**Background**
Our group builds car bodies in several plants. Trial, repair and small-series shops there weld coated steel and aluminium, and bare electrodes foul within a few dozen spots. Our welding equipment department wants its own servo-electric spot welding gun, in which a process tape covers each electrode, on a workshop stand. It will build 60 a year. Some guns will later move to robots.

**Goals**
- Electrode force 5 kN. Weld current 17 kA for 700 ms, one such spot every 20 s.
- Clear throat depth 420 mm, opening 140 mm. From 50 mm behind the electrodes, flanges 140 mm high must fit on either face of the sheets.
- From fully open to shut in 0.6 s.
- Stacks of 2 to 6 mm in all. A setting by hand between stacks is accepted.
- With the panel held fixed, the electrodes must follow its height by 7 mm each way, in any attitude of the gun. This function can be switched off.
- 7 mm of fresh tape on each electrode for every spot. A torn or spent tape bars the next weld.

**Constraints**
- Tape from stock: steel, 12 x 0.1 mm, in lengths of 70 m.
- The existing cabinet supplies 500 V at 1 kHz for welding, 560 V for a servo, and 24 V. Cooling water comes at up to 6 bar.
- The gun leaves the stand in one piece and weighs at most 120 kg.
- The electrodes meet 1,200 to 1,500 mm above the floor. The stand covers at most 1,400 x 900 mm, arms and foot switch apart, and moves with a pallet truck.
- It must not tip when someone loads the electrode end with 500 N downward or 200 N sideways.
- A foot switch works the gun and can latch the emergency stop.
- Cost aim: 25,000 euros for gun and stand, without the cabinet.

**Design reasoning**

## What 5 kN and a deep throat demand

I put the electrodes 525 mm from the pivot, so 5 kN makes 2.6 kN m there. The tape adds a second demand: reels, rollers and electrode must keep their places relative to each other while the gun opens.

## Choosing how it closes and floats

| Choice | Taken | Rejected | Reason |
|---|---|---|---|
| Frame | Scissor, two rigid arms | C-frame with a sliding electrode | The slide would move one electrode 140 mm away from its reels, or carry them along. On a scissor each tape stays on one arm. |
| Closing | Servo, 40:1 gear, crank | The same servo on a 5 mm ball screw | 8 kN needs about 7 N m at the screw. The 3.2 N m servo then needs 2.2:1, and 100 mm of stroke takes 0.9 s. |
| Floating | Motor-driven eccentric | Balance spring | A spring balances one attitude only. |
| Side members | Sand casting | Die casting; milling from solid | 120 a year do not repay a die, and each would be milled from a 16.5 kg blank. |

## Crank, rod and stack thickness

The rod pushes the upper arm's tail on a lever of 329 mm: 2,625 / 0.329 = 8 kN. With the 56 mm crank 8° before dead centre, this takes 8,000 x 0.056 x sin 8° x 430/386.5 = about 70 N m. I allow 20 N m for friction. The gear gives 120 N m.

The crank turns 159° between its stops, at 450°/s: 0.35 s plus the ramps. A lug on the housing stops it 4° before dead centre, so it cannot pass over.

The price is a narrow window. At one setting the servo's rated torque gives full force only on stacks of about 1.3 to 3 mm. A differential screw in the rod, M20 x 2.5 against M20 x 1.5, shifts the gap by 1.6 mm a turn, four turns each way.

The pedal leaves both hands free, and 5 kN crushes a finger. The gun's controls therefore close it at a harmless force and allow the full one only when the sprung bushes round the electrodes lie on the stack, a point they learn anew, with hands clear, after each turn of that screw; this may cost closing time. Before the gun is released for use, this limit must be proved with the cabinet.

The crank runs in two 32008 taper roller bearings. I estimate 22 kN on the front one, against a static rating of 71 kN. The gear's shaft carries torque only. At the 20 mm crank pin's root, 8 kN x 12.5 mm gives 127 MPa, before the notch effect of its 0.2 mm fillet, so the crank is 42CrMo4.

## Pivot and arms

The upper arm loads the pivot with 5 kN from the tip and 8 kN from the rod, about 13 kN. Four needle bearings sit close together on a 30 mm pin. 6.5 kN over the 23 mm between neighbouring bearings bends it to 56 MPa.

Each arm is a sandwich: two 12 mm plates on a 14 mm core. The core stands back from the edges near the nose, which leaves covered grooves for the tape. Even if one plate took everything at the carrier's front, 5 kN x 475 mm on 32,600 mm³ is 73 MPa. The 7075 plates also carry the weld current, so laminate sheets and sleeves insulate them from carriers and drive.

## Floating with the panel

A 24 V gearmotor turns a 6 mm eccentric, and a link swings the whole scissor about the main pivot. Turning it 42° moves the link some 4 mm on a 231 mm lever: about 9.5 mm at the tips one way and 8.4 mm the other. 12 N m / 6 mm = 2 kN, or 460 N m at the pivot. The moving 50 kg, even with its centre 0.5 m out, asks 250 N m.

## Bringing fresh tape to each spot

70 m of tape on a 33 mm core makes a 100 mm coil, so spools are 104 mm. The reels are turned 9° to the arm, and the tape runs straight from the cassette through a slot in the plate into its groove.

Brake, rollers and bush ask about 34 N. On a full take-up reel that is 34 x 0.05 = 1.7 N m. A worm gearmotor with a 2.5:1 belt gives 2.3 N m and holds without a brake. At 72°/s on the bare core, 7 mm takes 0.34 s. A sensor on the supply reel shows whether tape arrives.

A sprung bush round each electrode stands 1.6 mm proud and lifts the tape off between spots.

## Current and water

The 44:1 transformer takes 86 A steadily, so it gives 3.8 kA. At 17 kA that allows (3.8/17)² = 5 % duty: 0.7 s in every 14 s. Shunts of 720 mm² then carry 5.3 A/mm². A laminate block clamps the two bus bars, which repel each other.

Water reaches each electrode through an inner tube and returns round it. The narrowest section under full force and current is at the electrode's collar groove, 56 mm²: 89 MPa at 5 kN, and 300 A/mm² during the weld. Uncooled, 0.7 s of that would heat the groove by some 700 K, since its resistance rises as it warms: well past the softening of CuCr1. How much the water and the thicker copper beside it carry off must be worked out before release; if too little, the electrode needs a narrower bore there.

## Materials and processes at 60 a year

| Pieces | Material | Process and what it asks |
|---|---|---|
| Base plate, column, flange | mild steel S235 | Laser, folding, milling, welding; bends of 9 mm inside radius |
| Equaliser bracket | mild steel S235 | Laser, folding |
| Side members | aluminium A356 | Sand casting, then milling; 3° draft in the grooves, 4 mm of stock on back and rear end |
| Carriers, arm plates and cores, levers, cheeks, crank housing, link | aluminium 7075-T6 | Milling; fork corners of 8.5 mm radius |
| Rear plate, pivot spacers, hubs, reel locks | aluminium 6061-T6 | Milling, turning |
| Crank, eccentric, lever pins, push rod, adjuster | 42CrMo4 | Turning, milling; crank journal ground |
| Pivot pin | 16MnCr5 | Turning, hardening, grinding |
| Bus bars, terminal, shafts, electrodes, pipes | copper; shafts CuCr1Zr, electrodes CuCr1 | Milling, turning, sawing, bending |
| Holders, clamp plates, collars, manifold | brass | Milling, turning |
| Guide bushes, axles, ball spacers; pipe clips | stainless steel | Turning, milling; laser |
| Control box; its gasket | aluminium 5052; foam | Laser, folding, welding; cutting |
| Insulators, bar block, brake pads | phenolic laminate | Milling, turning |
| Cover strips, rollers | acetal | Sawing, turning |
| Cassettes, hoods, spools, crank guard | PA12 | Printing; 3 mm walls on the housings |
| Bush springs; retainers, brake springs | TPU; spring steel | Sawn tube; wire forming |

Bought are the transformer, servo and gear, equaliser and tape motors, force sensor, rod ends, bearings, shunts, castors and foot switch.

## A stand that does not tip

500 N at the electrodes acts 470 mm ahead of the front feet: 235 N m. The 15 mm base plate alone, 90 kg with its centre 525 mm behind them, holds 463 N m. Sideways, 200 N at 1.34 m is 270 N m, against about 250 kg x 9.81 x 0.2 m = 490 N m.

Two castors at the front hang 87 mm clear while the stand rests on its levelling screws. To move it, all four screws are run up until the plate lies level on the castors, 128 mm up, then the front two further, well clear of the floor, and a pallet truck lifts the rear. For its forks, 540 mm wide, the rear feet stand 350 mm from the middle: 2 x 350 - 50 = 650 mm between the pads. At 250 mm only 450 mm would be left.

## Leads and hoses across the pivot

Hoses and the upper tape motor's lead cross to the moving arms in loops. Both arms and the transformer draw from one manifold. The transformer's water returns through the bus bars. Each kind of lead on the control box has its own M12 coding.

## Building and servicing it

1. The stand is welded, and each arm is built with its head, carrier and cassette.
2. The drive goes on the lower arm. Pivot pin, rod and guard join the scissor.
3. On a bench, the far side member is bolted to the rear plate. Scissor, transformer and bus bars are laid in, and the near member closes over them.
4. Equaliser, manifold and control box follow.
5. Six M10 from behind hold the whole gun on the column. A robot takes the same face by an adapter plate, which is not in the model yet.

For a new tape, three screws free the hood and a knurled nut frees each spool. One set screw frees collar, spring and bush from a worn electrode.

## Check against the brief

| Target | Verdict |
|---|---|
| 5 kN | Met by calculation; the force, and the crank pin's fatigue life, to be tested |
| 17 kA, 700 ms, every 20 s | Transformer allows every 14 s; heating at the electrode's groove to be tested |
| Throat 420 mm | Met, 472 mm to a screw head on the lower carrier |
| Opening 140 mm | Met, about 160 mm between the bushes |
| Flanges 140 mm | Met, about 165 mm at the tightest place |
| Shut in 0.6 s | 0.35 s plus ramps; to be tested with the closing force limited |
| Stacks 2 to 6 mm | By the adjuster; force at both ends to be tested |
| Follow 7 mm | Travel met, at least 8 mm; following in every attitude to be tested; the motor's brake holds the scissor when this is switched off |
| 7 mm of tape, 70 m length | Feed met, and fresh tape fits. The 104 mm spool leaves 9 % for looser winding: whether used, dented tape keeps within it is to be tested, and if not, the reels must grow and move apart, in larger cassettes; tape pull to be tested |
| Torn tape bars the weld | To be tested with the cabinet |
| 560 V, 24 V, 500 V supplies | Voltages met: servo 560 V, transformer 500 V at 1 kHz, the rest 24 V. At 17 kA the transformer draws 17,000/44 = 386 A; whether the cabinet gives that is still to be asked of the buyer |
| Water at 6 bar | To be pressure-tested |
| Gun 120 kg, in one piece | One piece: met. About 100 kg estimated; to be weighed |
| Height 1,200 to 1,500 mm | Met, about 1,340 mm |
| Floor 1,400 x 900 mm | Met, 1,220 x 880 mm with the castors swung outward |
| Tipping | Met by calculation |
| Pallet truck | Met by dimensions: forks 540 mm wide pass between the rear feet, whose pads are 650 mm apart, and lowered to 85 mm they pass under the level plate at 128 mm. If the rear screws stay down, the plate's underside is 215 mm up at the rear, so the forks need packing, and the stand leans forward about 5° on its castors. To be tried |
| Foot switch with stop | Bought with both functions; to be tested with the cabinet |
| 25,000 euros | Not costed, so not shown: made and bought parts must be priced and added up before release; sand casting, printed housings, folded sheet and bought drives serve it |

One trade-off remains. Full force needs a new hand setting when the stack changes much.

The crank guard is still open at the top, where the rod passes, and the crank can crush a hand there. The rod swings through this opening, so no lid can shut it: before anyone works with the gun, fixed covers on guard and console must bar every way a hand could take to the crank, and still leave the rod its swing. This need is not met yet: the covers' shape has to be worked out round the rod's swing, the floating of the scissor and the hoses and leads that pass there, and the model does not have them.

design.py (build123d, millimetres) builds the pieces and their assembly, and ends with product, the parts list, where each made piece names the folder of its shop programs. Its other words: bodies: what moves as one, the first standing still; joins: how the copies of a body hold; joints: a tree, each at 0 in the pose drawn; stops: copies that meet at the end of a range; loops: pins that close a linkage; couples: gears, screws, belts and cables; springs: their two ends; cables: drawn only; order: each copy with the way it comes from, and how far; show: about six seconds of the product at work; bends: pressed aside as the other moves; yearly: how many are made in a year; spec: the ratings, loads, sizes and flows of such a product; drives: what moves each axis; tools: tool points with their payload. Part 1 of 4:

FILE: design.py
"""Servo scissor spot welding gun with process tape, on its workshop stand."""

import math
from functools import cache

from build123d import *


LEAD = 0.5  # lead-in chamfer of seats, spigots and shaft ends
DRESSED = 0.5  # the cut edges of the base plate and the column's sides are broken so far
TIGHT, SNUG, LIGHT, SLIP = 0.04, 0.025, 0.015, 0.02  # seats of needle bearings, of dowels, of ball bearings; sliding pins
CLEAR = {3: 3.4, 4: 4.5, 5: 5.5, 6: 6.6, 8: 9, 10: 11}  # clearance holes
WASHER = {8: (8.4, 16, 1.6), 10: (10.5, 20, 2)}  # ISO 7089
SINK = {5: (9.5, 5), 6: (11, 6.5), 8: (14.5, 8.5), 10: (17.5, 10.5)}  # counterbores: diameter, depth

BASE_FRONT, BASE_REAR, BASE_HALF, BASE_T, BASE_TOP = -130, 1070, 300, 15, 230
TAB_OUT, FRONT_TAB, REAR_TAB = 100, (-15, 90), 965
CASTOR_AT, CASTOR_HOLES, CASTOR_PLATE, CASTOR_H, CASTOR_TRAIL, WHEEL = (37.5, 352), (80, 60), (100, 85, 3), 128, 38, (100, 32)
FOOT_THREAD, FRONT_FOOT, REAR_FOOT = 16, (-55, 200), (1045, 350)  # a pallet truck's forks pass between the rear feet
FRONT_SCREW, REAR_SCREW = (248, 115), (370, 50)  # levelling screws: height, pad
COLUMN_W, COLUMN_T, COLUMN_R = 140, 6, 9
COLUMN_FRONT = [(422, BASE_TOP), (908, 1215), (680, 1215)]  # from the base up to the flange
COLUMN_BACK = [(1020, BASE_TOP), (877, 838), (1090, 1205), (1090, 1350), (680, 1350)]
FLANGE_W, FLANGE_R, FLANGE_T, VENT = 204, 30, 20, 12
MOUNT_PILOT, MOUNT_DOWEL, DOWEL_IN, DOWEL_AT = 100, 10, 12, (0, 80)  # a robot takes the same face by an adapter plate
MOUNT_HOLES = [(side * 86, z) for side in (-1, 1) for z in (-62, 0, 62)]  # six M10 go in from behind, beside the column
PEDAL_AT, PEDAL_TURN, PEDAL_BOX = (-10, 458), -14, (260, 365, 135)

PIVOT_Z, THROAT = 1307, 525
LOWER_TILT, OPENING, WIDEST = 4, 13.5, 18
TIP_GAP = 2  # between the electrodes when the arms stand parallel

# Console
MEMBER_IN, MEMBER_END, MEMBER_NOSE, MEMBER_FOOT = 78, 640, 47, 20
MEMBER_ROWS = [(0, 47, 27), (50, 61, 31), (120, 75, 35), (220, 88, 40), (350, 97, 44), (500, 99, 45), (MEMBER_END, 99, 45)]  # x, half height, crown
MEMBER_WEB, MEMBER_SEAT, RIB_PITCH, GROOVE_W, GROOVE_DRAFT = 10, 8.5, 31, 17, 3
GROOVE_TIPS = [(30, 60), (78, 135), (235, 370)]  # inner to outer groove: where it starts, where it is full width
GROOVE_Y = [side * (k + 0.5) * RIB_PITCH for k in range(3) for side in (1, -1)]
NOSE_SEAM = (16, 2, 1.2)  # where the smooth nose meets the ribs: x, half width, depth
SEAT_POCKET, FOOT_SCREW_Z, CAST_STOCK, CAST_DRAFT = (30, 22, 4.5), 20, 4, 0.03
REAR_D, REAR_HALF, REAR_T, REAR_BORE, SPIGOT_H = 268, 105, 20, 70, 5
PIN_D, PIN_IN, PIVOT_SEAT, PIN_PLAY, PIVOT_CAP = 30, 14, 20, 0.02, (18.5, 26.6)  # cap: bore, height of its top
THRUST, THRUST_PROUD = (42, 2), 0.5  # the washers are glued into the carriers
TRAFO_X, TRAFO_HALF = (385, 615), 70
TRAFO_SCREWS = [(x, side * RIB_PITCH / 2) for x in (425, 550) for side in (1, -1)]
BAR_T, BAR_W, LUG_T, UPPER_BAR_Z, LOWER_BAR_Z = 16, 44, 12, 5, -43  # bus bars
BAR_SIDE, BAR_ENDS, BAR_BEND, BAR_WATER = -49, (113, 383), (245, 297), 125  # water crosses each bar's nose, beyond the current's path
BLOCK_X, BLOCK_T, BLOCK_GRIP, BLOCK_CAP, BLOCK_BOLTS = 208, 24, 0.2, (88, 12), (-32, 32)  # the insulating block that clamps both bars
BLOCK_DOWEL, BLOCK_DOWEL_OUT, CONE_WASHER = (8, 20), 8, (8.4, 18, 2)
LUG_SCREWS, SHUNT_SCREWS = [(368, BAR_SIDE + 11), (368, BAR_SIDE - 11)], [(151, 0), (177, 0)]
SHUNT_L, SHUNT_W, SHUNT_T, CRANKED_T, BRAID_D, BRAID_Y = 52, 48, 16, 14, 16, 62
PRIMARY_AT, SIGNAL_AT, TRAFO_WATER = (415, 42), (490, 61), [(545, 60), (590, 60)]
BOX_X, BOX_L, BOX_W, BOX_H, BOX_T, BOX_LIP = 530, 168, 100, 91, 2, 13
GASKET_T, GASKET_SHUT = 3, 2  # foam, free and under the cover
BOX_SCREWS = [(x, y) for x in (-45, 45) for y in (-20, 20)]
COVER_SCREWS = [(i * (BOX_L / 2 + 7), j * (BOX_W / 2 + 7)) for i in (-1, 0, 1) for j in (-1, 0, 1) if i or j]
SOCKETS = [(-1, -24, 70), (-1, -24, 46), (-1, 24, 70), (-1, 24, 46), (1, -28, 70), (1, 0, 70), (1, 28, 46)]  # end wall, y, z: both tapes, transformer, force, voltage, cabinet, equaliser
HEADER_X, HEADER_H = (48, 30), 8  # each socket is wired to a header on the board
BOARD, BOARD_HOLES, STANDOFF = (140, 80, 1.6), [(x, y) for x in (-65, 65) for y in (-35, 35)], 12

# Carriers
OFFSET = (232, 262)  # from the pivot to the middle of the upper and the lower arm
CARRIER_HALF, CARRIER_SIDE, CARRIER_END, CARRIER_ROUND = 50, 45, 48, (36, 20)
TONGUE, HINGE_FORK, ARM_FORK, FORK_R = 22, 60, 70, 8.5
FORK_PLAY, FORK_FLARE = 0.03, (8, 1)  # on each side; the flare at a fork's mouth: length, width
CARRIER_POCKET = (68, 64)  # width, depth
CARRIER_BOLTS = [(u, w) for u in (-26, 26) for w in (-28, 26)]
BLANK_SIDE, BLANK_FRONT, BLANK_TAP = [(-10, 68), (-10, 131)], 92, 9  # screws blank the spare fixing holes in the upper carrier's side and the lower one's front
PIVOT_BEARING = (30, 37, 20)  # HK3020

# Arms: u along the arm from the pivot, w outward from its middle, t across
PLATE_T, CORE_T, INSULATOR_T = 12, 14, 2
ARM_SIDE = CORE_T / 2 + PLATE_T
NOSE_HALF, NOSE_END, TAIL_END = 25, -76, 215
INNER_EDGE, OUTER_EDGE = ((-THROAT + NOSE_HALF, -43), (-40, -58)), ((-THROAT - NOSE_HALF, 30), (-150, 70))
STRIP_W, SCREW_IN, TAPE_IN, CORE_IN = 8, 4.5, 10.5, 16  # measured in from the edges
INNER_STRIP, OUTER_STRIP = (-480, -400), (-515, -430)
INNER_SCREWS, OUTER_SCREWS = (-470, -420, -370, -320, -245, -185, -125, -70), (-505, -446, -387, -328, -269, -210, -138, -80)
ARM_DOWELS, DOWEL_D, DOWEL_PLAY = [(-480, -16), (-335, 20)], 5, 0.05
PIPE_D, PIPE_WALL, PIPE_R, PIPE_OUT, PIPE_SWING, PIPE_TAIL, PIPE_GROOVE = 8, 1, 20, 78, 30, 48, 8.3
CLIP_U, CLIP_HOLES, CLIP = (-450, -85), 11, (12, 32, 1.5)
SLEEVE_D, BOLT_FIT, TERMINAL_SCREWS = 14, 10.2, [(167, -33), (193, -33)]
LEVER_T, ROD_EYE, TAIL_ROW = 12, (270, 58), [(80 + 29 * n, 45) for n in range(5)]
LEVER_BOLTS, LEVER_DOWELS = TAIL_ROW[1:-1], TAIL_ROW[::4]  # the bolts clamp; the dowels take the rod's moment, with 22 kN at most
TAIL_DOWEL, DOWEL_BUSH = (16, 70), 24
LEVER_FRONT = [(210, 92, 40), (110, 98, 60), (60, 72, 20), (60, 22, 12)]
TERMINAL_FOOT = 14

# Electrode heads: z along the shaft toward the tip
HOLDER, HOLDER_TONGUE, HOLDER_PLAY = (44, 48, 44), 49, 0.06  # play on each side of the tongue; its four screws draw both plates' noses onto it
HOLDER_BOLTS = [(x, z) for x in (-13, 13) for z in (-12, -37)]
CARTRIDGE, FEED_Z, RETURN_Z, CHAMBER, WATERWAY = (12, 12), 17, 28, (12, 24), 5
CLAMP, CLAMP_SCREWS, CLAMP_SLOT = (64, 48, 10), [(x, y) for x in (-15, 15) for y in (-17, 17)], (4, 17)
SHAFT_D, SHAFT_BORE, SHAFT_SPIGOT, SHAFT_FLANGE, SEAL_GROOVE = 24, 10, (20, 10.5), (30, 4), (17, -6.5, -3.8)
TAPER = (12.5, 12)  # electrode seat 1:10: mouth, depth
TIP_D, TIP_R, TIP_OUT, NECK, TIP_BORE = 16, 100, 39, (14.5, 31), (8.5, 29)
SHAFT_L = [offset - TIP_GAP / 2 + NOSE_END - HOLDER[2] - TIP_OUT for offset in OFFSET]
COLLAR_D, COLLAR_Z, COLLAR_SEAT, COLLAR_SLEEVE = 35, (2, 8), 13, 16.6  # it stands off the shaft, so that the taper draws in and a forked wedge frees it
COLLAR_NOTCH, COLLAR_GROOVE = (12.2, 14.5, 2), (12, 3.2)  # open tape notches: floor, width, corners; the electrode's groove for the set screw: diameter, width
BUSH_D, BUSH_Z, BUSH_PROUD, BUSH_TRAVEL, BUSH_GROOVE = 24, 25, 1.6, 2.8, (12.6, 0.6)  # the travel beyond flush is for indentation, tilt and wear
BUSH_SKIRT, BUSH_HEAD, BUSH_ROUND = 20.4, 34, 3  # the skirt is as wide as the head's flats, over whose round edges the tape runs
TUBE_D, TUBE_WALL, TUBE_START, TUBE_END = 6, 0.5, 20, 24

# Tape and cassettes, on the far side
# Rollers, reels and belt are turned by YAW, so the tape runs straight from the nose out through a slot in the far plate.
# Cassette sizes are measured in that turned frame; the supply reel's tape lies at z = TAPE_PLANE.
TAPE_W, TAPE_T, TAPE_PLANE, TAPE_NOSE, TAPE_SLOT, YAW = 12, 0.1, 48, 23.5, 4.2, 9
ROLLER_D, ROLLER_L, ROLLER_PIN, GUIDE_U, GUIDE_PIN = 12, 12.2, 4, (-294, -182), 24
SUPPLY, TAKE_UP, COIL_D = (-224, 13), (-116, 13), (92, 52)
SPOOL_D, SPOOL_CORE, SPOOL_W, SPOOL_WALL = 104, 33, 16, 1.5
TEETH, BELT_PITCH, BELT_W, BELT_SPAN, BELT_SLANT, BELT_PLANE = (16, 40), 3, 9, 107.4, 49, 31
TAPE_MOTOR = (TAKE_UP[0] + BELT_SPAN * math.cos(math.radians(BELT_SLANT)), TAKE_UP[1] + BELT_SPAN * math.sin(math.radians(BELT_SLANT)))
TAPE_MOTOR_HOLES, BELT_SET = [(x, y) for x in (-13, 13) for y in (-13, 13)], 1  # the motor slides so far each way to tighten the belt
CASSETTE_U, CASSETTE_W, CASSETTE_BELLY = (-314, -58), (-49, 70), [(-262, -49, 30), (-218, -72, 50)]  # the lower one has the belly
WALL, FLOOR_Z, RIM_Z, HOOD_Z, LOBE_R = 3, 22, 40, 67, 28
HOOD_SCREWS, HOOD_INSERT = [(-299, -2), (-170, 58), (-72, -33)], (5, 8)
RETAINER_POST, RETAINER_WIRE, RETAINER_COIL, RETAINER_LEGS = (-281, 57), 1.2, (4.5, 4, 1.5), (12, 60)  # coil: radius, whole turns, pitch
RETAINER_TAB, RETAINER_PRELOAD, PARK_PEG = (10, 6, 12), 20, (-256, 59.5)  # thumb loop: start, width, height; degrees of preload on the bare core
HALL_RING, HALL_Z, HALL, HALL_TURN = (30, 3), 25.8, (6.5, 25, 16), 120  # tape sensor: diameter, length, its face from the reel's axis
HUB_Z, HUB_SEAT, HUB_FLANGE, HUB_BARREL, HUB_FLAT, HUB_THREAD, HUB_PITCH = (24, 62), 25, (40, 3), 28, 12.6, 24, 1.5
HUB_BEARING, HUB_BEARING_Z, HUB_KEY = (10, 19, 5), (24.5, 49), 7  # 6800-2RS; a spool put on the wrong way round stops HUB_KEY short and covers the lock's thread
LOCK = (36, 6)
BRAKE_D, BRAKE_PAD, BRAKE_SPRING, BRAKE_WIRE, BRAKE_SCREW = 6.8, 11, (6.3, 22), 0.8, 12
BRAKE_INSERT = (9, 13)

# Gun drive, on the lower arm's tail
DRIVE_W, MOTOR_U, GEAR_U, HOUSING_U, HOUSING_T, HOUSING_HALF, HOUSING_TONGUE = -122, 53, 162, 258, 60, 50, 46
GEAR_RATIO, GEAR_PILOT, GEAR_SHAFT, GEAR_KEY, GEAR_FLANGE = 40, (70, 4), (22, 54), (6, 32), 14
GEAR_SCREWS = [(x, y) for x in (-40, 40) for y in (-40, 40)]
HOUSING_MID = HOUSING_U + HOUSING_TONGUE / 2
HOUSING_BOLTS, HOUSING_PIN, LINK_PIN_W = (-42, 8), 60, -93
# Two taper rollers 32008 stand back to back, their load centres 37.5 apart. At 5 kN the front one takes 22 kN, against C 53 and C0 71 kN.
CRANK_BEARING, CUP_W, CONE_BACKS = (40, 68, 19), 14.5, (14.5, HOUSING_T)
CUP_RING, CUP_GROOVE = (59, 2.5), (71, 2.65)  # DIN 472, 68 x 2.5: a ring backs each cup, so that one bore runs through both seats
CRANK_NUT, CRANK_PITCH, SEAL_DISC = (58, 9), 1.5, (66, 0.3)  # KM 8, set with thread lock
CRANK_SHIM, CRANK_FILLET, PIN_FILLET = (45, 55, 2), 2, 0.2  # DIN 988: the ring carries the front cone clear of the journal's fillet
CRANK_R, CRANK_WEB, CRANK_ENDS, CRANK_HUB, CRANK_U = 56, 17, (28, 22), 57, HOUSING_U + HOUSING_T + SEAL_DISC[1] + CRANK_SHIM[2]
STOP_ANGLE, STOP_H, STOP_BORE = 4, 13, 78  # a lug on the housing stops the crank so many degrees before dead centre, and again wide open
EYE_D, BALL_W, BALL_D, BALL_COLLAR, CRANK_PIN_U, ROD_L = 20, 25, 35, 24, 357, 386.5
GUARD_R, GUARD_END, GUARD_EAR, GUARD_SCREWS = 85, 382, 12, [(20, 1), (20, -1), (-20, -1)]  # screws by height and side
ROD_THREAD, ROD_END_L, ROD_AF = 20, 78, 30
SENSOR_S, PUSH_ROD_S, ADJUSTER_S = (48, 95, 140, 170), (226, 282), (256, 332)  # along the rod; with the gun shut, both of the adjuster's nuts stand above the side members

# Equaliser: 1 degree each way
EQUALISER_AT, ECCENTRIC, ECCENTRIC_D, EQUALISER_SHAFT = (482, -145), 6, 30, 14
EQUALISER_HOLES = [(x, y) for x in (-23.5, 23.5) for y in (-23.5, 23.5)]
LINK_Y, LINK_T, LINK_EYES, LINK_BORES = -55, 12, (46, 26), (34, 12)
LINK_SHOULDER, LINK_SEAT = (10, 25), 7  # the shoulder screw's plain shank stands so deep in the crank housing
BRACKET_X, BRACKET_Y, BRACKET_T, BRACKET_R, BRACKET_LOW = (445, 600), (-50, 14), 5, 8, (-182, -164)
BRACKET_SCREWS = [(x, -2) for x in (460, 522, 585)]
MANIFOLD_X, MANIFOLD, MANIFOLD_TOP = 520, (80, 56, 38), -146
GALLERY_Y, GALLERY_Z, PORT_X, MANIFOLD_SCREWS = (16, 42), 15, (16, 40, 64), (28, 52)
GALLERY_D, GALLERY_END, PORT_DEPTH, PORT_END, MANIFOLD_TAP = 8.8, 9, 9, 14, 15
G18 = (9.73, 0.907)  # G1/8 ports: diameter, pitch

# Frames
GUN = Pos(0, 0, PIVOT_Z)
LOWER, UPPER = GUN * Rot(0, LOWER_TILT, 0), GUN * Rot(0, LOWER_TILT + OPENING, 0)
ARMS = (UPPER * Pos(0, 0, OFFSET[0]) * Rot(90, 0, 0), LOWER * Pos(0, 0, -OFFSET[1]) * Rot(-90, 0, 0))
FAR, BOTH = (-1, 1), (0, 1)  # the sign of t on each arm's far side
HEADS = [arm * Pos(-THROAT, NOSE_END, 0) * Rot(90, 0, 0) for arm in ARMS]
TIPS = [HEADS[k] * Pos(0, 0, HOLDER[2] + SHAFT_L[k]) for k in BOTH]
DRIVE = LOWER * Location(Plane((0, 0, -OFFSET[1] - DRIVE_W), (0, 0, 1), (1, 0, 0)))  # z along the motor, x up
MEMBERS = (GUN * Pos(0, -MEMBER_IN, 0) * Rot(90, 0, 0), GUN * Pos(0, MEMBER_IN, 0) * Rot(-90, 0, 0))
MOUNT = GUN * Location(Plane.YZ.offset(MEMBER_END + REAR_T))
BOX = GUN * Pos(BOX_X, 0, TRAFO_HALF)
EQUALISER = GUN * Pos(EQUALISER_AT[0], BRACKET_Y[0] + BRACKET_T, EQUALISER_AT[1]) * Rot(90, 0, 0)
WATER = GUN * Pos(MANIFOLD_X, BRACKET_Y[0] + BRACKET_T, MANIFOLD_TOP - MANIFOLD[2])
PEDAL = Pos(*PEDAL_AT, 0) * Rot(0, 0, PEDAL_TURN)


def spot(frame, x=0, y=0, z=0):
    return (frame * Pos(x, y, z)).position


def way(frame, x=0, y=0, z=0):
    return spot(frame, x, y, z) - frame.position


def far(k, u, w, t=ARM_SIDE):
    """A place on the far side of arm k, with z pointing away from the arm."""
    return ARMS[k] * Pos(u, w, FAR[k] * t) * Rot(90 - 90 * FAR[k], 0, 0)


def near(k, u, w, t=ARM_SIDE):
    return far(k, u, w, -t) * Rot(180, 0, 0)


def edge_w(side, u, inset=0):
    """The arm's inner (-1) or outer (1) edge at u, moved inward by inset."""
    (u0, w0), (u1, w1) = OUTER_EDGE if side > 0 else INNER_EDGE
    return w0 + (w1 - w0) * (min(u, u1) - u0) / (u1 - u0) - side * inset


def edge_slope(side):
    (u0, w0), (u1, w1) = OUTER_EDGE if side > 0 else INNER_EDGE
    return math.atan2(w1 - w0, u1 - u0)


def crank_angle(opening):
    """Degrees from dead centre at which the crank holds the gun so far open."""
    eye = spot(Rot(0, opening, 0), ROD_EYE[0], 0, OFFSET[0] + ROD_EYE[1])
    rise = eye.Z + OFFSET[1] + DRIVE_W
    return math.degrees(math.acos(((CRANK_PIN_U - eye.X) ** 2 + CRANK_R**2 + rise**2 - ROD_L**2) / (2 * CRANK_R * rise)))


EDGE_SCREWS = [(u, edge_w(side, u, SCREW_IN)) for side, row in ((-1, INNER_SCREWS), (1, OUTER_SCREWS)) for u in row]
NOSE_SCREWS = [(x - THROAT, NOSE_END - z) for x, z in HOLDER_BOLTS]
ROLLER_R = ROLLER_D / 2 + TAPE_T
SIDES = (1, -1)  # the tape comes by the outer edge and leaves by the inner
ROLLERS = [(u, edge_w(side, u, TAPE_IN) - ROLLER_R) for side, u in ((side, ROLLER_R - THROAT - side * TAPE_NOSE) for side in SIDES)]
YAWED = [Rot(0, -FAR[k] * YAW, 0) for k in BOTH]
TILTS = [Pos(ROLLERS[0][0], 0, 0) * YAWED[k] * Pos(-ROLLERS[0][0], 0, -FAR[k] * TAPE_PLANE) for k in BOTH]  # the cassettes' frames on the arms
DROP = TAPE_PLANE - spot(TILTS[1].inverse(), *ROLLERS[1]).Z  # the take-up side lies so much lower, in line with the inner roller
GUIDES = [(u, edge_w(side, spot(TILTS[1], u, 0, TAPE_PLANE).X, TAPE_IN) - side * ROLLER_R) for side, u in zip(SIDES, GUIDE_U)]


def in_cassette(k, at, drop=0):
    return ARMS[k] * TILTS[k] * Pos(*at, -FAR[k] * drop) * Rot(90 - 90 * FAR[k], 0, 0)


CRANK = DRIVE * Pos(0, 0, CRANK_U) * Rot(0, 0, -crank_angle(OPENING))
CRANK_BALL, UPPER_BALL = spot(CRANK, CRANK_R, 0, CRANK_PIN_U - CRANK_U), spot(ARMS[0], *ROD_EYE)
ROD_WAY = (UPPER_BALL - CRANK_BALL).normalized()
ROD = Location(Plane(CRANK_BALL, Vector(0, 1, 0).cross(ROD_WAY), ROD_WAY))
LINK_BIG = spot(EQUALISER, 0, -ECCENTRIC, BRACKET_Y[0] + BRACKET_T - LINK_Y)
LINK_SMALL = spot(ARMS[1], HOUSING_MID, LINK_PIN_W, LINK_Y)
LINK_L = (LINK_SMALL - LINK_BIG).length
LINK = Location(Plane(LINK_BIG, LINK_SMALL - LINK_BIG, (0, -1, 0)))


# Features that the pieces share
def outline(corners):
    """A face through corners (x, y) or (x, y, radius)."""
    with BuildSketch() as sketch:
        Polygon(*[corner[:2] for corner in corners], align=None)
        for corner in corners:
            if len(corner) > 2:
                fillet(sketch.vertices().sort_by_distance((*corner[:2], 0))[0], corner[2])
    return sketch.sketch


def frame_of(x0, x1, y0, y1, radius=None):
    return outline([(x, y, radius) if radius else (x, y) for x, y in ((x0, y0), (x1, y0), (x1, y1), (x0, y1))])


def hexagon(across):
    with BuildSketch() as sketch:
        RegularPolygon(across / 2, 6, major_radius=False)
    return sketch.sketch


def slab(sketch, z0, z1, plane=Plane.XY, mode=Mode.ADD):
    extrude(plane.offset(z0) * sketch, amount=z1 - z0, dir=plane.z_dir, mode=mode)


def rods(spots, d, z0, z1, plane=Plane.XY, mode=Mode.ADD):
    with Locations(*[plane.location * Pos(x, y, (z0 + z1) / 2) for x, y in spots]):
        Cylinder(d / 2, abs(z1 - z0), mode=mode)


def holes(spots, d, z0, z1, plane=Plane.XY):
    rods(spots, d, z0, z1, plane, Mode.SUBTRACT)


def turned(profile, at=Pos(), mode=Mode.ADD):
    """Revolves (radius, z) corners about z."""
    revolve(at * Plane.XZ.location * outline(profile), Axis(at.position, way(at, z=1)), mode=mode)


def lead_in(spots, d, z, up=1, plane=Plane.XY, size=LEAD):
    for x, y in spots:
        turned([(0, 0), (d / 2 + size, 0), (d / 2, -up * size), (0, -up * size)], plane.location * Pos(x, y, z), Mode.SUBTRACT)


def ring(bore, outside, z0, z1, edge=0):
    """The profile of a sleeve, its outer edges broken."""
    r = outside / 2
    return [(bore / 2, z0), *([(r - edge, z0), (r, z0 + edge), (r, z1 - edge), (r - edge, z1)] if edge else [(r, z0), (r, z1)]), (bore / 2, z1)]


def tangents(circles):
    """The straight runs of a band round circles (x, y, radius); it turns left round a positive radius."""
    runs = []
    for (x0, y0, r0), (x1, y1, r1) in zip(circles, circles[1:]):
        heading = math.atan2(y1 - y0, x1 - x0) - math.asin((r1 - r0) / math.hypot(x1 - x0, y1 - y0))
        right = Vector(math.sin(heading), -math.cos(heading))
        runs.append((Vector(x0, y0) + right * r0, Vector(x1, y1) + right * r1, right))
    return runs


def round_two(first, span, second):
    """The face that a band encloses round two circles on the x axis."""
    (a, b, _), (c, d, _) = tangents([(0, 0, first), (span, 0, second), (0, 0, first)])
    with BuildSketch() as sketch:
        with BuildLine():
            Line(a, b)
            ThreePointArc(b, (span + second, 0), c)
            Line(c, d)
            ThreePointArc(d, (-first, 0), a)
        make_face()
    return sketch.sketch


def band(path, thickness, radius, side=Side.BOTH):
    """The section of a strip that is bent along a path."""
    with BuildSketch() as sketch:
        with BuildLine():
            FilletPolyline(*path, radius=radius)
            offset(amount=thickness / 2, side=side)
        make_face()
        for end, before in ((path[0], path[1]), (path[-1], path[-2])):  # square ends
            with Locations(Location(end, math.degrees(math.atan2(end[1] - before[1], end[0] - before[0])))):
                Rectangle(thickness, 1.2 * thickness, align=(Align.MIN, Align.CENTER), mode=Mode.SUBTRACT)
    return sketch.sketch


def beside(path, distance):
    """A path moved to its left."""
    lefts = [Vector(a[1] - b[1], b[0] - a[0]).normalized() for a, b in zip(path, path[1:])]
    moves = [lefts[0], *((p + q) / (1 + p.dot(q)) for p, q in zip(lefts, lefts[1:])), lefts[-1]]
    return [(x + m.X * distance, y + m.Y * distance) for (x, y), m in zip(path, moves)]


CENTRE = [(0, 0)]
ALONG_Y = Plane((0, 0, 0), (1, 0, 0), (0, -1, 0))  # (x, z); depth runs toward -y


# Stand
CASTOR_SCREWS = [(CASTOR_AT[0] + i * CASTOR_HOLES[0] / 2, side * CASTOR_AT[1] + j * CASTOR_HOLES[1] / 2) for side in (-1, 1) for i in (-1, 1) for j in (-1, 1)]
FEET = [(x, side * y) for x, y in (FRONT_FOOT, REAR_FOOT) for side in (-1, 1)]
FRONT_PATH, BACK_PATH = beside(COLUMN_FRONT, -COLUMN_T / 2 - DRESSED), beside(COLUMN_BACK, COLUMN_T / 2 + DRESSED)  # the walls meet the sides behind their dressed edges
for path in (FRONT_PATH, BACK_PATH):  # a square-cut foot stands on its lower edge
    slant = Vector(path[1][0] - path[0][0], path[1][1] - path[0][1]).normalized()
    lift = (BASE_TOP + abs(slant.X) * COLUMN_T / 2 - path[0][1]) / slant.Y
    path[0] = (path[0][0] + slant.X * lift, path[0][1] + slant.Y * lift)


def make_base_plate():
    out = BASE_HALF + TAB_OUT
    half = [(BASE_FRONT, BASE_HALF, 8), (FRONT_TAB[0], BASE_HALF, 8), (FRONT_TAB[0], out, 8), (FRONT_TAB[1], out, 8), (FRONT_TAB[1], BASE_HALF, 8), (REAR_TAB, BASE_HALF, 8), (REAR_TAB, out, 8), (BASE_REAR, out, 8)]
    with BuildPart() as plate:
        slab(outline([(x, -y, r) for x, y, r in half] + half[::-1]), 0, BASE_T)
        chamfer(plate.edges().filter_by(Axis.Z, reverse=True), DRESSED)
        holes(CASTOR_SCREWS, CLEAR[8], 0, BASE_T)
        holes(FEET, FOOT_THREAD, 0, BASE_T)
    return plate.part


def make_column_side():
    outer = COLUMN_R + COLUMN_T
    with BuildPart() as side:
        slab(outline([COLUMN_FRONT[0], COLUMN_BACK[0], (*COLUMN_BACK[1], COLUMN_R), (*COLUMN_BACK[2], outer), (*COLUMN_BACK[3], outer), COLUMN_BACK[4], COLUMN_FRONT[2], (*COLUMN_FRONT[1], COLUMN_R)]), 0, COLUMN_T)
        chamfer(side.edges().filter_by(Axis.Z, reverse=True), DRESSED)
    return side.part


def make_column_wall(path):
    with BuildPart() as wall:
        slab(band(path, COLUMN_T, COLUMN_R + COLUMN_T / 2), COLUMN_T - COLUMN_W / 2, COLUMN_W / 2 - COLUMN_T, ALONG_Y)
    return wall.part


def make_column_front():
    return make_column_wall(FRONT_PATH)


def make_column_back():
    return make_column_wall(BACK_PATH)


def make_column_flange():
    with BuildPart() as flange:
        slab(frame_of(-FLANGE_W / 2, FLANGE_W / 2, -FLANGE_W / 2, FLANGE_W / 2, FLANGE_R), 0, FLANGE_T)
        holes(CENTRE, MOUNT_PILOT, 0, SPIGOT_H + 1)
        lead_in(CENTRE, MOUNT_PILOT, 0, -1)
        holes(CENTRE, VENT, 0, FLANGE_T)
        holes(MOUNT_HOLES, CLEAR[10], 0, FLANGE_T)
        holes([DOWEL_AT], MOUNT_DOWEL + 0.05, 0, FLANGE_T)
    return flange.part


# Console
FOOT_SCREWS = [(side * (MEMBER_IN + FOOT_SCREW_Z), y) for side in (-1, 1) for y in GROOVE_Y]


def make_rear_plate():
    with BuildPart() as plate:
        rods(CENTRE, REAR_D, -REAR_T, 0)
        slab(frame_of(-REAR_D, REAR_D, -REAR_HALF, REAR_HALF), -REAR_T, 0, mode=Mode.INTERSECT)
        turned(ring(0, MOUNT_PILOT - 0.05, -1, SPIGOT_H, 0.35))
        holes(CENTRE, REAR_BORE, -REAR_T, SPIGOT_H)
        holes(MOUNT_HOLES, 10, -REAR_T, 0)
        holes([DOWEL_AT], MOUNT_DOWEL - SNUG, -DOWEL_IN - 2, 0)
        holes(FOOT_SCREWS, 8, -REAR_T, 0)
    return plate.part


def crown(x, half, high):
    """The side member's section at x, as cast: a full arch on a flat back, with draft at its feet."""
    arch = [(1, 0), (0.985, 0.35), (0.95, 0.6), (0.86, 0.78), (0.66, 0.91), (0.35, 0.98), (0, 1)]
    points = [Vector(x, half * y, high * z) for y, z in arch + [(-y, z) for y, z in arch[-2::-1]]]
    lean = CAST_DRAFT
    curve = Edge.make_spline(points, [Vector(0, -lean, 1), Vector(0, -lean, -1)])
    corners = [points[-1], *[Vector(x, side * (half + lean * CAST_STOCK), -CAST_STOCK) for side in (-1, 1)], points[0]]
    return Wire([curve, *(Edge.make_line(a, b) for a, b in zip(corners, corners[1:]))])


def member_rows():
    """Rows of the round nose, then of the leaf, at steps that widen toward the rear."""
    _, half, high = MEMBER_ROWS[0]
    nose = [(-MEMBER_NOSE * math.cos(math.radians(a)), half * math.sin(math.radians(a)), high * math.sin(math.radians(a)) ** 0.3) for a in (9, 18, 28, 39, 51, 64, 78)]
    leaf = Edge.make_spline([Vector(*row) for row in MEMBER_ROWS])
    return nose + [tuple(leaf.position_at(k)) for k in (0.015, 0.045, 0.085, 0.14, 0.21, 0.3, 0.4, 0.5, 0.6, 0.72, 0.86, 1)]


def groove(k, side):
    """The room between two ribs: a drafted trough that runs out toward the nose."""
    tip, full = GROOVE_TIPS[k]
    inside, end = (k + 0.5) * RIB_PITCH - GROOVE_W / 2, MEMBER_END - MEMBER_FOOT - 5
    corners = [(tip, inside, 4), (end, inside, 5), (end, inside + GROOVE_W, 5), (full, inside + GROOVE_W, 40), (tip, inside + 10, 4)]
    with BuildPart() as room:
        extrude(Plane.XY.offset(MEMBER_WEB) * outline([(x, side * y, r) for x, y, r in corners]), amount=40, dir=(0, 0, 1), taper=-GROOVE_DRAFT)
        fillet(room.faces().sort_by(Axis.Z)[0].edges(), 3)
    return room.part


def nose_seam():
    """A shallow vee all round the arch."""
    x, half, depth = NOSE_SEAM
    (x0, *front), (x1, *rear) = MEMBER_ROWS[:2]
    at = [a + (b - a) * (x - x0) / (x1 - x0) for a, b in zip(front, rear)]
    with BuildPart() as seam:
        slab(frame_of(x - 2 * half, x + 2 * half, -70, 70), 0, 50)
        add(Solid.make_loft([crown(x + 2 * half * n, *(size + depth * (2 * abs(n) - 1) for size in at)) for n in (-1, 0, 1)], ruled=True), mode=Mode.SUBTRACT)
    return seam.part


def make_side_member_casting():
    """The member as cast; stock is left on its back and its rear end."""
    rows = member_rows()
    rows[-1] = (MEMBER_END + CAST_STOCK, *rows[-1][1:])
    grooves = [groove(k, side) for k in range(3) for side in (1, -1)] + [nose_seam()]
    with BuildPart() as casting:
        add(Solid.make_loft([crown(*row) for row in rows]))
        add(grooves, mode=Mode.SUBTRACT)
    return casting.part


FOOT_FACE = MEMBER_END - MEMBER_FOOT


def seat_pocket(y):
    length, width, radius = SEAT_POCKET
    return frame_of(FOOT_FACE - length, FOOT_FACE, y - width / 2, y + width / 2, radius)


def make_side_member():
    casting = make_side_member_casting()
    with BuildPart() as member:
        add(casting)
        slab(frame_of(-100, MEMBER_END, -120, 120), 0, 50, mode=Mode.INTERSECT)
        for y in GROOVE_Y:
            slab(seat_pocket(y), MEMBER_SEAT, 50, mode=Mode.SUBTRACT)
        holes([(y, FOOT_SCREW_Z) for y in GROOVE_Y], CLEAR[8], FOOT_FACE - 1, MEMBER_END, Plane.YZ)
        holes(TRAFO_SCREWS, CLEAR[8], 0, MEMBER_WEB)
        holes(TRAFO_SCREWS, SINK[8][0], MEMBER_SEAT, 50)
        holes(CENTRE, PIN_D, 0, PIN_IN)
        lead_in(CENTRE, PIN_D, 0, -1)
        holes(CENTRE, CLEAR[10], 0, 50)
        holes(CENTRE, PIVOT_CAP[0], PIVOT_SEAT, 50)
        holes([(BLOCK_X, 0)], BLOCK_DOWEL[0] + 0.1, 0, BLOCK_DOWEL_OUT + 2)
    return member.part


PIN_HALF, PIN_TAP = MEMBER_IN + PIN_IN, 24
SPACER_D, SPACER_L = 60, MEMBER_IN - CARRIER_SIDE - THRUST_PROUD - 0.05


def make_pivot_pin():
    with BuildPart() as pin:
        turned(ring(0, PIN_D - PIN_PLAY, -PIN_HALF, PIN_HALF, 1))
        for end in (-1, 1):
            holes(CENTRE, 10, end * PIN_HALF, end * (PIN_HALF - PIN_TAP))
    return pin.part


def make_pivot_spacer():
    with BuildPart() as spacer:
        turned(ring(PIN_D + 0.1, SPACER_D, 0, SPACER_L, 1))
    return spacer.part


def make_bus_bar():
    (start, end), (a, b), half = BAR_ENDS, BAR_BEND, BAR_W / 2
    with BuildPart() as bar:
        slab(outline([(start, -half, 3), (a - 18, -half, 20), (b - 18, BAR_SIDE - half, 40), (end, BAR_SIDE - half, 3), (end, BAR_SIDE + half, 3), (b, BAR_SIDE + half, 20), (a, half, 40), (start, half, 3)]), 0, BAR_T)
        holes(LUG_SCREWS, CLEAR[8], 0, BAR_T)
        holes(SHUNT_SCREWS, 8, 0, BAR_T)
        holes([(BAR_WATER, BAR_T / 2)], GALLERY_D, -half, half, ALONG_Y)
        for side in (-1, 1):
            holes([(BAR_WATER, BAR_T / 2)], G18[0], side * half, side * (half - PORT_DEPTH), ALONG_Y)
    return bar.part


BLOCK_HALF, BLOCK_Z, BLOCK_SEAT = MEMBER_IN - 0.2, (LOWER_BAR_Z + BLOCK_GRIP, UPPER_BAR_Z + BAR_T - BLOCK_GRIP), BLOCK_DOWEL[1] - BLOCK_DOWEL_OUT - 0.2


def make_bar_block():
    """It stands across the console on two dowels, and takes the 0.6 kN with which the bars repel each other. x is across, y up."""
    notch, half = BAR_W / 2 + 0.3, BLOCK_T / 2
    with BuildPart() as block:
        slab(frame_of(-BLOCK_HALF, BLOCK_HALF, *BLOCK_Z, 5), -half, half)
        for floor, out in ((UPPER_BAR_Z, 1), (LOWER_BAR_Z + BAR_T, -1)):
            slab(frame_of(-notch, notch, floor, floor + out * BAR_T), -half, half, mode=Mode.SUBTRACT)
            holes([(side * (notch - 1), floor) for side in (-1, 1)], 6.5, -half, half)  # corner reliefs
        holes([(x, 0) for x in BLOCK_BOLTS], CLEAR[8], -BLOCK_Z[0], -BLOCK_Z[1], ALONG_Y)
        for side in (-1, 1):
            holes(CENTRE, BLOCK_DOWEL[0] - TIGHT, side * BLOCK_HALF, side * (BLOCK_HALF - BLOCK_SEAT - 2), Plane.YZ)
    return block.part


def make_bar_cap():
    length, t = BLOCK_CAP
    with BuildPart() as cap:
        slab(frame_of(-BLOCK_T / 2, BLOCK_T / 2, -length / 2, length / 2), 0, t)
        holes([(0, y) for y in BLOCK_BOLTS], CLEAR[8], 0, t)
    return cap.part


TERMINAL_U = (TERMINAL_SCREWS[0][0] - 13, TERMINAL_SCREWS[1][0] + 13)
TERMINAL_W = INNER_EDGE[1][1] - 1 - TERMINAL_FOOT


def make_shunt_terminal():
    """An angle that leads the current from under the upper arm to its far plate."""
    outer, top, under = -ARM_SIDE - CRANKED_T, TERMINAL_SCREWS[0][1] + 20, TERMINAL_W + TERMINAL_FOOT
    with BuildPart() as terminal:
        slab(outline([(TERMINAL_W, outer), (top, outer), (top, -ARM_SIDE), (under, -ARM_SIDE), (under, SHUNT_W / 2), (TERMINAL_W, SHUNT_W / 2)]), *TERMINAL_U, Plane.YZ)
        holes(TERMINAL_SCREWS, CLEAR[8], outer, -ARM_SIDE)
        holes([(u, 0) for u, _ in TERMINAL_SCREWS], 8, -TERMINAL_W, -under, ALONG_Y)
    return terminal.part


TRAY_HALF, STANDOFF_HOLE, SOCKET_HOLE, COVER_Z = BOX_W / 2 - BOX_T, 4.2, 16.3, BOX_H + BOX_T + GASKET_SHUT
TRAY_PATH = [(side * (BOX_L - BOX_T) / 2, z) for side, z in ((-1, BOX_H), (-1, BOX_T / 2), (1, BOX_T / 2), (1, BOX_H))]


def make_control_box():
    """Floor and end walls. Two sides and the rim are welded on all round, so the box is tight."""
    with BuildPart() as tray:
        slab(band(TRAY_PATH, BOX_T, 1.5 * BOX_T), -TRAY_HALF, TRAY_HALF, ALONG_Y)
        holes(BOX_SCREWS, CLEAR[5], 0, BOX_T)
        holes(BOARD_HOLES, STANDOFF_HOLE, 0, BOX_T)
        for end, y, z in SOCKETS:
            holes([(y, z)], SOCKET_HOLE, end * BOX_L / 2, end * (BOX_L / 2 - BOX_T), Plane.YZ)
    return tray.part


def make_box_side():
    x = BOX_L / 2
    with BuildPart() as side:
        slab(outline([(-x, 0, 2 * BOX_T), (x, 0, 2 * BOX_T), (x, BOX_H), (-x, BOX_H)]), 0, BOX_T)
    return side.part


def make_box_top(thickness, hole, opening):
    """Rim, gasket and cover have one outline."""
    x, y = BOX_L / 2, BOX_W / 2
    with BuildPart() as top:
        slab(frame_of(-x - BOX_LIP, x + BOX_LIP, -y - BOX_LIP, y + BOX_LIP, 6), 0, thickness)
        if opening:
            slab(frame_of(4 - x, x - 4, 4 - y, y - 4, 4), 0, thickness, mode=Mode.SUBTRACT)
        holes(COVER_SCREWS, hole, 0, thickness)
    return top.part


def make_box_rim():
    return make_box_top(BOX_T, STANDOFF_HOLE, True)


def make_box_gasket():
    return make_box_top(GASKET_T, CLEAR[3], True)


def make_box_cover():
    return make_box_top(BOX_T, CLEAR[3], False)


def make_gun_board():
    with BuildPart() as board:
        slab(frame_of(-BOARD[0] / 2, BOARD[0] / 2, -BOARD[1] / 2, BOARD[1] / 2), 0, BOARD[2])
        holes(BOARD_HOLES, 3.2, 0, BOARD[2])
    return board.part


BRACKET_PATH = [(BRACKET_Y[1], -TRAFO_HALF - BRACKET_T / 2), (BRACKET_Y[0] + BRACKET_T / 2, -TRAFO_HALF - BRACKET_T / 2), (BRACKET_Y[0] + BRACKET_T / 2, BRACKET_LOW[0])]
MANIFOLD_SCREW_Z = MANIFOLD[2] - 8
BRACKET_HOLES = [(*EQUALISER_AT, 40.4), *[(EQUALISER_AT[0] + x, EQUALISER_AT[1] + z, CLEAR[5]) for x, z in EQUALISER_HOLES],
                 *[(MANIFOLD_X + x, MANIFOLD_TOP - MANIFOLD[2] + MANIFOLD_SCREW_Z, CLEAR[6]) for x in MANIFOLD_SCREWS]]


def make_equaliser_bracket():
    face = (-BRACKET_Y[0] - BRACKET_T, -BRACKET_Y[0], ALONG_Y)
    with BuildPart() as bracket:
        slab(band(BRACKET_PATH, BRACKET_T, BRACKET_R + BRACKET_T / 2), *BRACKET_X, Plane.YZ)
        slab(frame_of(MANIFOLD_X, BRACKET_X[1] + 20, BRACKET_LOW[0] - 20, BRACKET_LOW[1], BRACKET_T), *face, Mode.SUBTRACT)
        holes(BRACKET_SCREWS, CLEAR[6], -TRAFO_HALF - BRACKET_T, -TRAFO_HALF)
        for x, z, d in BRACKET_HOLES:
            holes([(x, z)], d, *face)
    return bracket.part


ECCENTRIC_Z = [BRACKET_Y[0] + BRACKET_T - LINK_Y + z for z in (-3.2, -0.2, LINK_T + 0.2)]  # collar, journal, end
ECCENTRIC_R, ECCENTRIC_KEYWAY = ECCENTRIC_D / 2 - SLIP, (5, 9.3)  # DIN 6885
ECCENTRIC_SIDE = [(18, ECCENTRIC_Z[0]), (18, ECCENTRIC_Z[1]), (ECCENTRIC_R, ECCENTRIC_Z[1]), (ECCENTRIC_R, ECCENTRIC_Z[2] - LEAD), (ECCENTRIC_R - LEAD, ECCENTRIC_Z[2])]


def make_eccentric():
    (z0, _, z2), (width, depth) = ECCENTRIC_Z, ECCENTRIC_KEYWAY
    with BuildPart() as eccentric:
        turned([(0, z0), *ECCENTRIC_SIDE, (0, z2)])
        holes([(-ECCENTRIC, 0)], EQUALISER_SHAFT, z0, z2)
        slab(frame_of(-ECCENTRIC, depth - ECCENTRIC, -width / 2, width / 2), z0, z2, mode=Mode.SUBTRACT)
    return eccentric.part


def make_equaliser_link():
    eyes = [(0, 0), (LINK_L, 0)]
    with BuildPart() as link:
        with BuildSketch() as shape:
            for at, d in zip(eyes, LINK_EYES):
                with Locations(at):
                    Circle(d / 2)
            Rectangle(LINK_L, 16, align=(Align.MIN, Align.CENTER))
            fillet([v for v in shape.vertices() if abs(abs(v.Y) - 8) < 0.01], 15)
        extrude(amount=LINK_T)
        for at, d in zip(eyes, LINK_BORES):
            holes([at], d, 0, LINK_T)
            lead_in([at], d, LINK_T)
    return link.part


def make_water_manifold():
    """Two galleries, flow and return, each with a main port and three branches."""
    with BuildPart() as manifold:
        slab(frame_of(0, MANIFOLD[0], 0, MANIFOLD[1]), 0, MANIFOLD[2])
        galleries, ports = [(y, GALLERY_Z) for y in GALLERY_Y], [(x, y) for y in GALLERY_Y for x in PORT_X]
        holes(galleries, GALLERY_D, GALLERY_END, MANIFOLD[0], Plane.YZ)
        holes(galleries, G18[0], MANIFOLD[0] - PORT_DEPTH, MANIFOLD[0], Plane.YZ)
        holes(ports, GALLERY_D, 0, PORT_END)
        holes(ports, G18[0], 0, PORT_DEPTH)
        holes([(x, MANIFOLD_SCREW_Z) for x in MANIFOLD_SCREWS], 6, -MANIFOLD_TAP, 0, ALONG_Y)
    return manifold.part


# Carriers: x along the arm, y from the pivot out to the arm, z across
def carrier_outline(k):
    half, end = CARRIER_HALF, OFFSET[k] + CARRIER_END
    with BuildSketch() as shape:
        add(outline([(-half, 0), (half, 0), (half, end, CARRIER_ROUND[1]), (-half, end, CARRIER_ROUND[0])]))
        Circle(half)
    return shape.sketch


def fork_slot(floor, mouth, half):
    """A slot with round corners and a flared mouth."""
    out = math.copysign(1, mouth - floor)
    length, width = FORK_FLARE
    side = [(floor, half, FORK_R), (mouth - out * length, half), (mouth + out * 2 * length, half + 3 * width)]
    return outline([(y, -z, *radius) for y, z, *radius in side] + side[::-1])


def carrier_forks(k):
    """The slot for the arm and, in the upper carrier, that for the lower one's tongue. Every layer of the arm is faced to its thickness."""
    forks = [fork_slot(OFFSET[k] - ARM_FORK, OFFSET[k] + CARRIER_END, ARM_SIDE + INSULATOR_T + FORK_PLAY)]
    return forks if k else forks + [fork_slot(HINGE_FORK, -CARRIER_HALF, TONGUE + THRUST_PROUD + FORK_PLAY)]


THRUST_SEAT, THRUST_Z = THRUST[0] + 0.1, [face + THRUST_PROUD - THRUST[1] for face in (CARRIER_SIDE, TONGUE)]


def carrier_pocket(k):
    return frame_of(HINGE_FORK + 14, OFFSET[k] - ARM_FORK - 14, -CARRIER_POCKET[0] / 2, CARRIER_POCKET[0] / 2, 12)


def make_carrier(k):
    half, side, bolts = CARRIER_HALF, CARRIER_SIDE, [(u, OFFSET[k] + w) for u, w in CARRIER_BOLTS]
    with BuildPart() as carrier:
        slab(carrier_outline(k), -side, side)
        for slot in carrier_forks(k):
            slab(slot, -half, half, Plane.YZ, Mode.SUBTRACT)
        if k:  # the lower carrier has the tongue
            for face in (-1, 1):
                slab(frame_of(-half, half, -half, HINGE_FORK), face * TONGUE, face * side, mode=Mode.SUBTRACT)
        slab(carrier_pocket(k), half - CARRIER_POCKET[1], half, Plane.YZ, Mode.SUBTRACT)
        holes(CENTRE, PIVOT_BEARING[1] - TIGHT, -side, side)
        for face in (-1, 1):
            holes(CENTRE, THRUST_SEAT, face * THRUST_Z[k], face * side)
            lead_in(CENTRE, PIVOT_BEARING[1], face * THRUST_Z[k], face)
        if k:
            holes([(BLANK_FRONT, 0)], 5, -half, BLANK_TAP - half, Plane.YZ)
        else:
            holes(BLANK_SIDE, 5, side - BLANK_TAP, side)
        holes(bolts, 10, 0, FAR[k] * side)
        holes(bolts, CLEAR[10], 0, -FAR[k] * side)
        holes(bolts, SINK[10][0], -FAR[k] * (side - SINK[10][1]), -FAR[k] * side)
    return carrier.part


def make_upper_carrier():
    return make_carrier(0)


def make_lower_carrier():
    return make_carrier(1)


INSULATOR_HOLE, INSULATOR_EYE = SLEEVE_D + 0.3, DOWEL_BUSH + 0.3


def make_carrier_insulator():
    with BuildPart() as plate:
        slab(outline([(-CARRIER_HALF, -56, 3), (CARRIER_HALF, -56, 3), (CARRIER_HALF, CARRIER_END, CARRIER_ROUND[1]), (-CARRIER_HALF, CARRIER_END, CARRIER_ROUND[0])]), -INSULATOR_T / 2, INSULATOR_T / 2)
        holes(CARRIER_BOLTS, INSULATOR_HOLE, -INSULATOR_T, INSULATOR_T)
    return plate.part


def make_tail_insulator():
    with BuildPart() as plate:
        slab(frame_of(LEVER_FRONT[-1][0] - 2, TAIL_END + 2, LEVER_FRONT[-1][1] - 2, OUTER_EDGE[1][1] + 2, 8), -INSULATOR_T / 2, INSULATOR_T / 2)
        holes(LEVER_BOLTS, INSULATOR_HOLE, -INSULATOR_T, INSULATOR_T)
        holes(LEVER_DOWELS, INSULATOR_EYE, -INSULATOR_T, INSULATOR_T)
    return plate.part


SLEEVE_HALF = ARM_SIDE + INSULATOR_T - 0.3


def make_insulating_sleeve():
    with BuildPart() as sleeve:
        turned(ring(BOLT_FIT, SLEEVE_D - 0.1, -SLEEVE_HALF, SLEEVE_HALF, LEAD))
    return sleeve.part


DOWEL_BUSH_SIZES = (TAIL_DOWEL[0] - TIGHT, DOWEL_BUSH - 0.1, -SLEEVE_HALF, SLEEVE_HALF, LEAD)


def make_dowel_bush():
    """It insulates a tail dowel. Its glue sets in the arm with both levers on, so the dowels stand in their holes without play."""
    with BuildPart() as bush:
        turned(ring(*DOWEL_BUSH_SIZES))
    return bush.part


# Arms
ARM_TAIL = [(*INNER_EDGE[1], 200), (TAIL_END, INNER_EDGE[1][1], 8), (TAIL_END, OUTER_EDGE[1][1], 8), (*OUTER_EDGE[1], 100)]
PIPE_T = ARM_SIDE - PIPE_D / 2
PIPE_PATH = [(-THROAT, NOSE_END - CARTRIDGE[1] + 0.5), (-THROAT, 0), (PIPE_OUT + 22, 0)]


def tape_slot(n):
    """From its roller the tape crosses the far plate slantwise."""
    start, crossing = ROLLERS[n][0] + 2, (ARM_SIDE + TAPE_W / 2 + 0.5) / math.tan(math.radians(YAW))
    with BuildSketch() as slot:
        with BuildLine():
            line = Line(*[(u, edge_w(SIDES[n], u, TAPE_IN)) for u in (start, start + crossing)])
        SlotArc(line, TAPE_SLOT)
    return slot.sketch

def make_side_plate(k, on_far):
    """One side of an arm. The far plates carry the cassette and the shunt; the near ones take the edge screws' heads."""
    out = FAR[k] if on_far else -FAR[k]
    inside, outside = out * CORE_T / 2, out * ARM_SIDE
    nose = [(*OUTER_EDGE[0], 22), (-THROAT - NOSE_HALF, NOSE_END), (-THROAT + NOSE_HALF, NOSE_END), (*INNER_EDGE[0], 16)]
    with BuildPart() as plate:
        slab(outline(nose + ARM_TAIL), inside, outside)
        slab(band(PIPE_PATH, PIPE_GROOVE, PIPE_R), out * (ARM_SIDE - PIPE_D), outside, mode=Mode.SUBTRACT)
        holes(PIPE_PATH[-1:], PIPE_GROOVE, out * (ARM_SIDE - PIPE_D), outside)
        holes(CARRIER_BOLTS + LEVER_BOLTS, SLEEVE_D, inside, outside)
        holes(LEVER_DOWELS, DOWEL_BUSH, inside, outside)
        holes(ARM_DOWELS, DOWEL_D + (-SNUG if on_far else DOWEL_PLAY), inside, outside)
        for at in ROLLERS:  # the far plate alone holds the pins
            holes(CENTRE, ROLLER_PIN - SNUG if on_far else CLEAR[ROLLER_PIN], 0, 2 * outside, Plane(Pos(*at) * YAWED[k]))
        holes([(u, side * CLIP_HOLES) for u in CLIP_U[:1 if on_far else 2] for side in (-1, 1)], 3, inside, outside)
        holes(EDGE_SCREWS, 3 if on_far else CLEAR[3], inside, outside)
        holes(NOSE_SCREWS, CLEAR[6] if on_far else 6, inside, outside)
        if on_far:
            holes(NOSE_SCREWS, SINK[6][0], out * (ARM_SIDE - SINK[6][1]), outside)
            holes([SUPPLY, TAKE_UP], 6, -out * TAPE_PLANE, out * TAPE_PLANE, Plane(TILTS[k]))
            for n in BOTH:
                slab(tape_slot(n), inside, outside, mode=Mode.SUBTRACT)
            holes(TERMINAL_SCREWS, 8, inside, outside)
    return plate.part


def make_upper_near_plate():
    return make_side_plate(0, False)


def make_upper_far_plate():
    return make_side_plate(0, True)


def make_lower_near_plate():
    return make_side_plate(1, False)


def make_lower_far_plate():
    return make_side_plate(1, True)


GROOVE_ENDS = [end + 1 for _, end in (INNER_STRIP, OUTER_STRIP)]
CORE_SCREWS = [(u, w) for u, w in EDGE_SCREWS if u > GROOVE_ENDS[w > 0]]


def make_arm_core():
    """It stands back from both edges as far as the tape runs between the plates, which leaves the two grooves."""
    front, corner, half = -THROAT - HOLDER[0] / 2 + 1, -THROAT + 2, CORE_T / 2
    steps = [[(u, edge_w(side, u, CORE_IN), 6.5), (u, edge_w(side, u))] for side, u in zip((-1, 1), GROOVE_ENDS)]
    with BuildPart() as core:
        slab(outline([(corner, edge_w(1, corner, CORE_IN)), (front, 0), (front, edge_w(-1, front, CORE_IN))] + steps[0] + ARM_TAIL[:3] + [OUTER_EDGE[1]] + steps[1][::-1]), -half, half)
        holes(CARRIER_BOLTS + LEVER_BOLTS, SLEEVE_D, -half, half)
        holes(LEVER_DOWELS, DOWEL_BUSH, -half, half)
        holes(ARM_DOWELS, DOWEL_D + DOWEL_PLAY, -half, half)
        holes(TERMINAL_SCREWS, CLEAR[8], -half, half)
        holes(CORE_SCREWS, CLEAR[3], -half, half)
    return core.part


def strip_holes(side):
    start, end = OUTER_STRIP if side > 0 else INNER_STRIP
    return [((u - start) / math.cos(edge_slope(side)), 0) for u in (OUTER_SCREWS if side > 0 else INNER_SCREWS) if u < end]


def make_cover_strip(side):
    start, end = OUTER_STRIP if side > 0 else INNER_STRIP
    with BuildPart() as strip:
        slab(frame_of(0, end - start, -STRIP_W / 2, STRIP_W / 2), -CORE_T / 2, CORE_T / 2)
        holes(strip_holes(side), CLEAR[3], -CORE_T / 2, CORE_T / 2)
    return strip.part


def make_inner_cover_strip():
    return make_cover_strip(-1)


def make_outer_cover_strip():
    return make_cover_strip(1)


ROLLER_HALF = ROLLER_L / 2


def make_guide_roller():
    with BuildPart() as roller:
        turned(ring(ROLLER_PIN + 0.1, ROLLER_D, -ROLLER_HALF, ROLLER_HALF, LEAD))
    return roller.part


def pipe_points(out):
    swing = math.radians(PIPE_SWING)
    return [(*PIPE_PATH[0], 0), (*PIPE_PATH[1], 0), (PIPE_OUT, 0, 0), (PIPE_OUT + PIPE_TAIL * math.cos(swing), 0, out * PIPE_TAIL * math.sin(swing))]


def make_water_pipe(out):
    with BuildPart() as pipe:
        with BuildLine() as path:
            FilletPolyline(*pipe_points(out), radius=PIPE_R)
        with BuildSketch(Plane(pipe_points(out)[0], z_dir=(0, 1, 0))):
            Circle(PIPE_D / 2)
            Circle(PIPE_D / 2 - PIPE_WALL, mode=Mode.SUBTRACT)
        sweep(path=path.wire())
    return pipe.part


def make_left_water_pipe():
    return make_water_pipe(1)


def make_right_water_pipe():
    return make_water_pipe(-1)


def make_pipe_clip():
    with BuildPart() as clip:
        slab(frame_of(-CLIP[0] / 2, CLIP[0] / 2, -CLIP[1] / 2, CLIP[1] / 2, 4), 0, CLIP[2])
        holes([(0, -CLIP_HOLES), (0, CLIP_HOLES)], CLEAR[3], 0, CLIP[2])
    return clip.part


# Electrode heads
SOCKET_FLOOR, CARTRIDGE_SEAT = HOLDER[2] - SHAFT_SPIGOT[1] - 0.5, CARTRIDGE[0] - 0.09
CARTRIDGE_RELIEF, TUBE_SEAT, CLAMP_TAP, PLUG_TAP = (11.6, CARTRIDGE[1] + 0.6), (TUBE_D + 0.05, TUBE_START), 14, 7
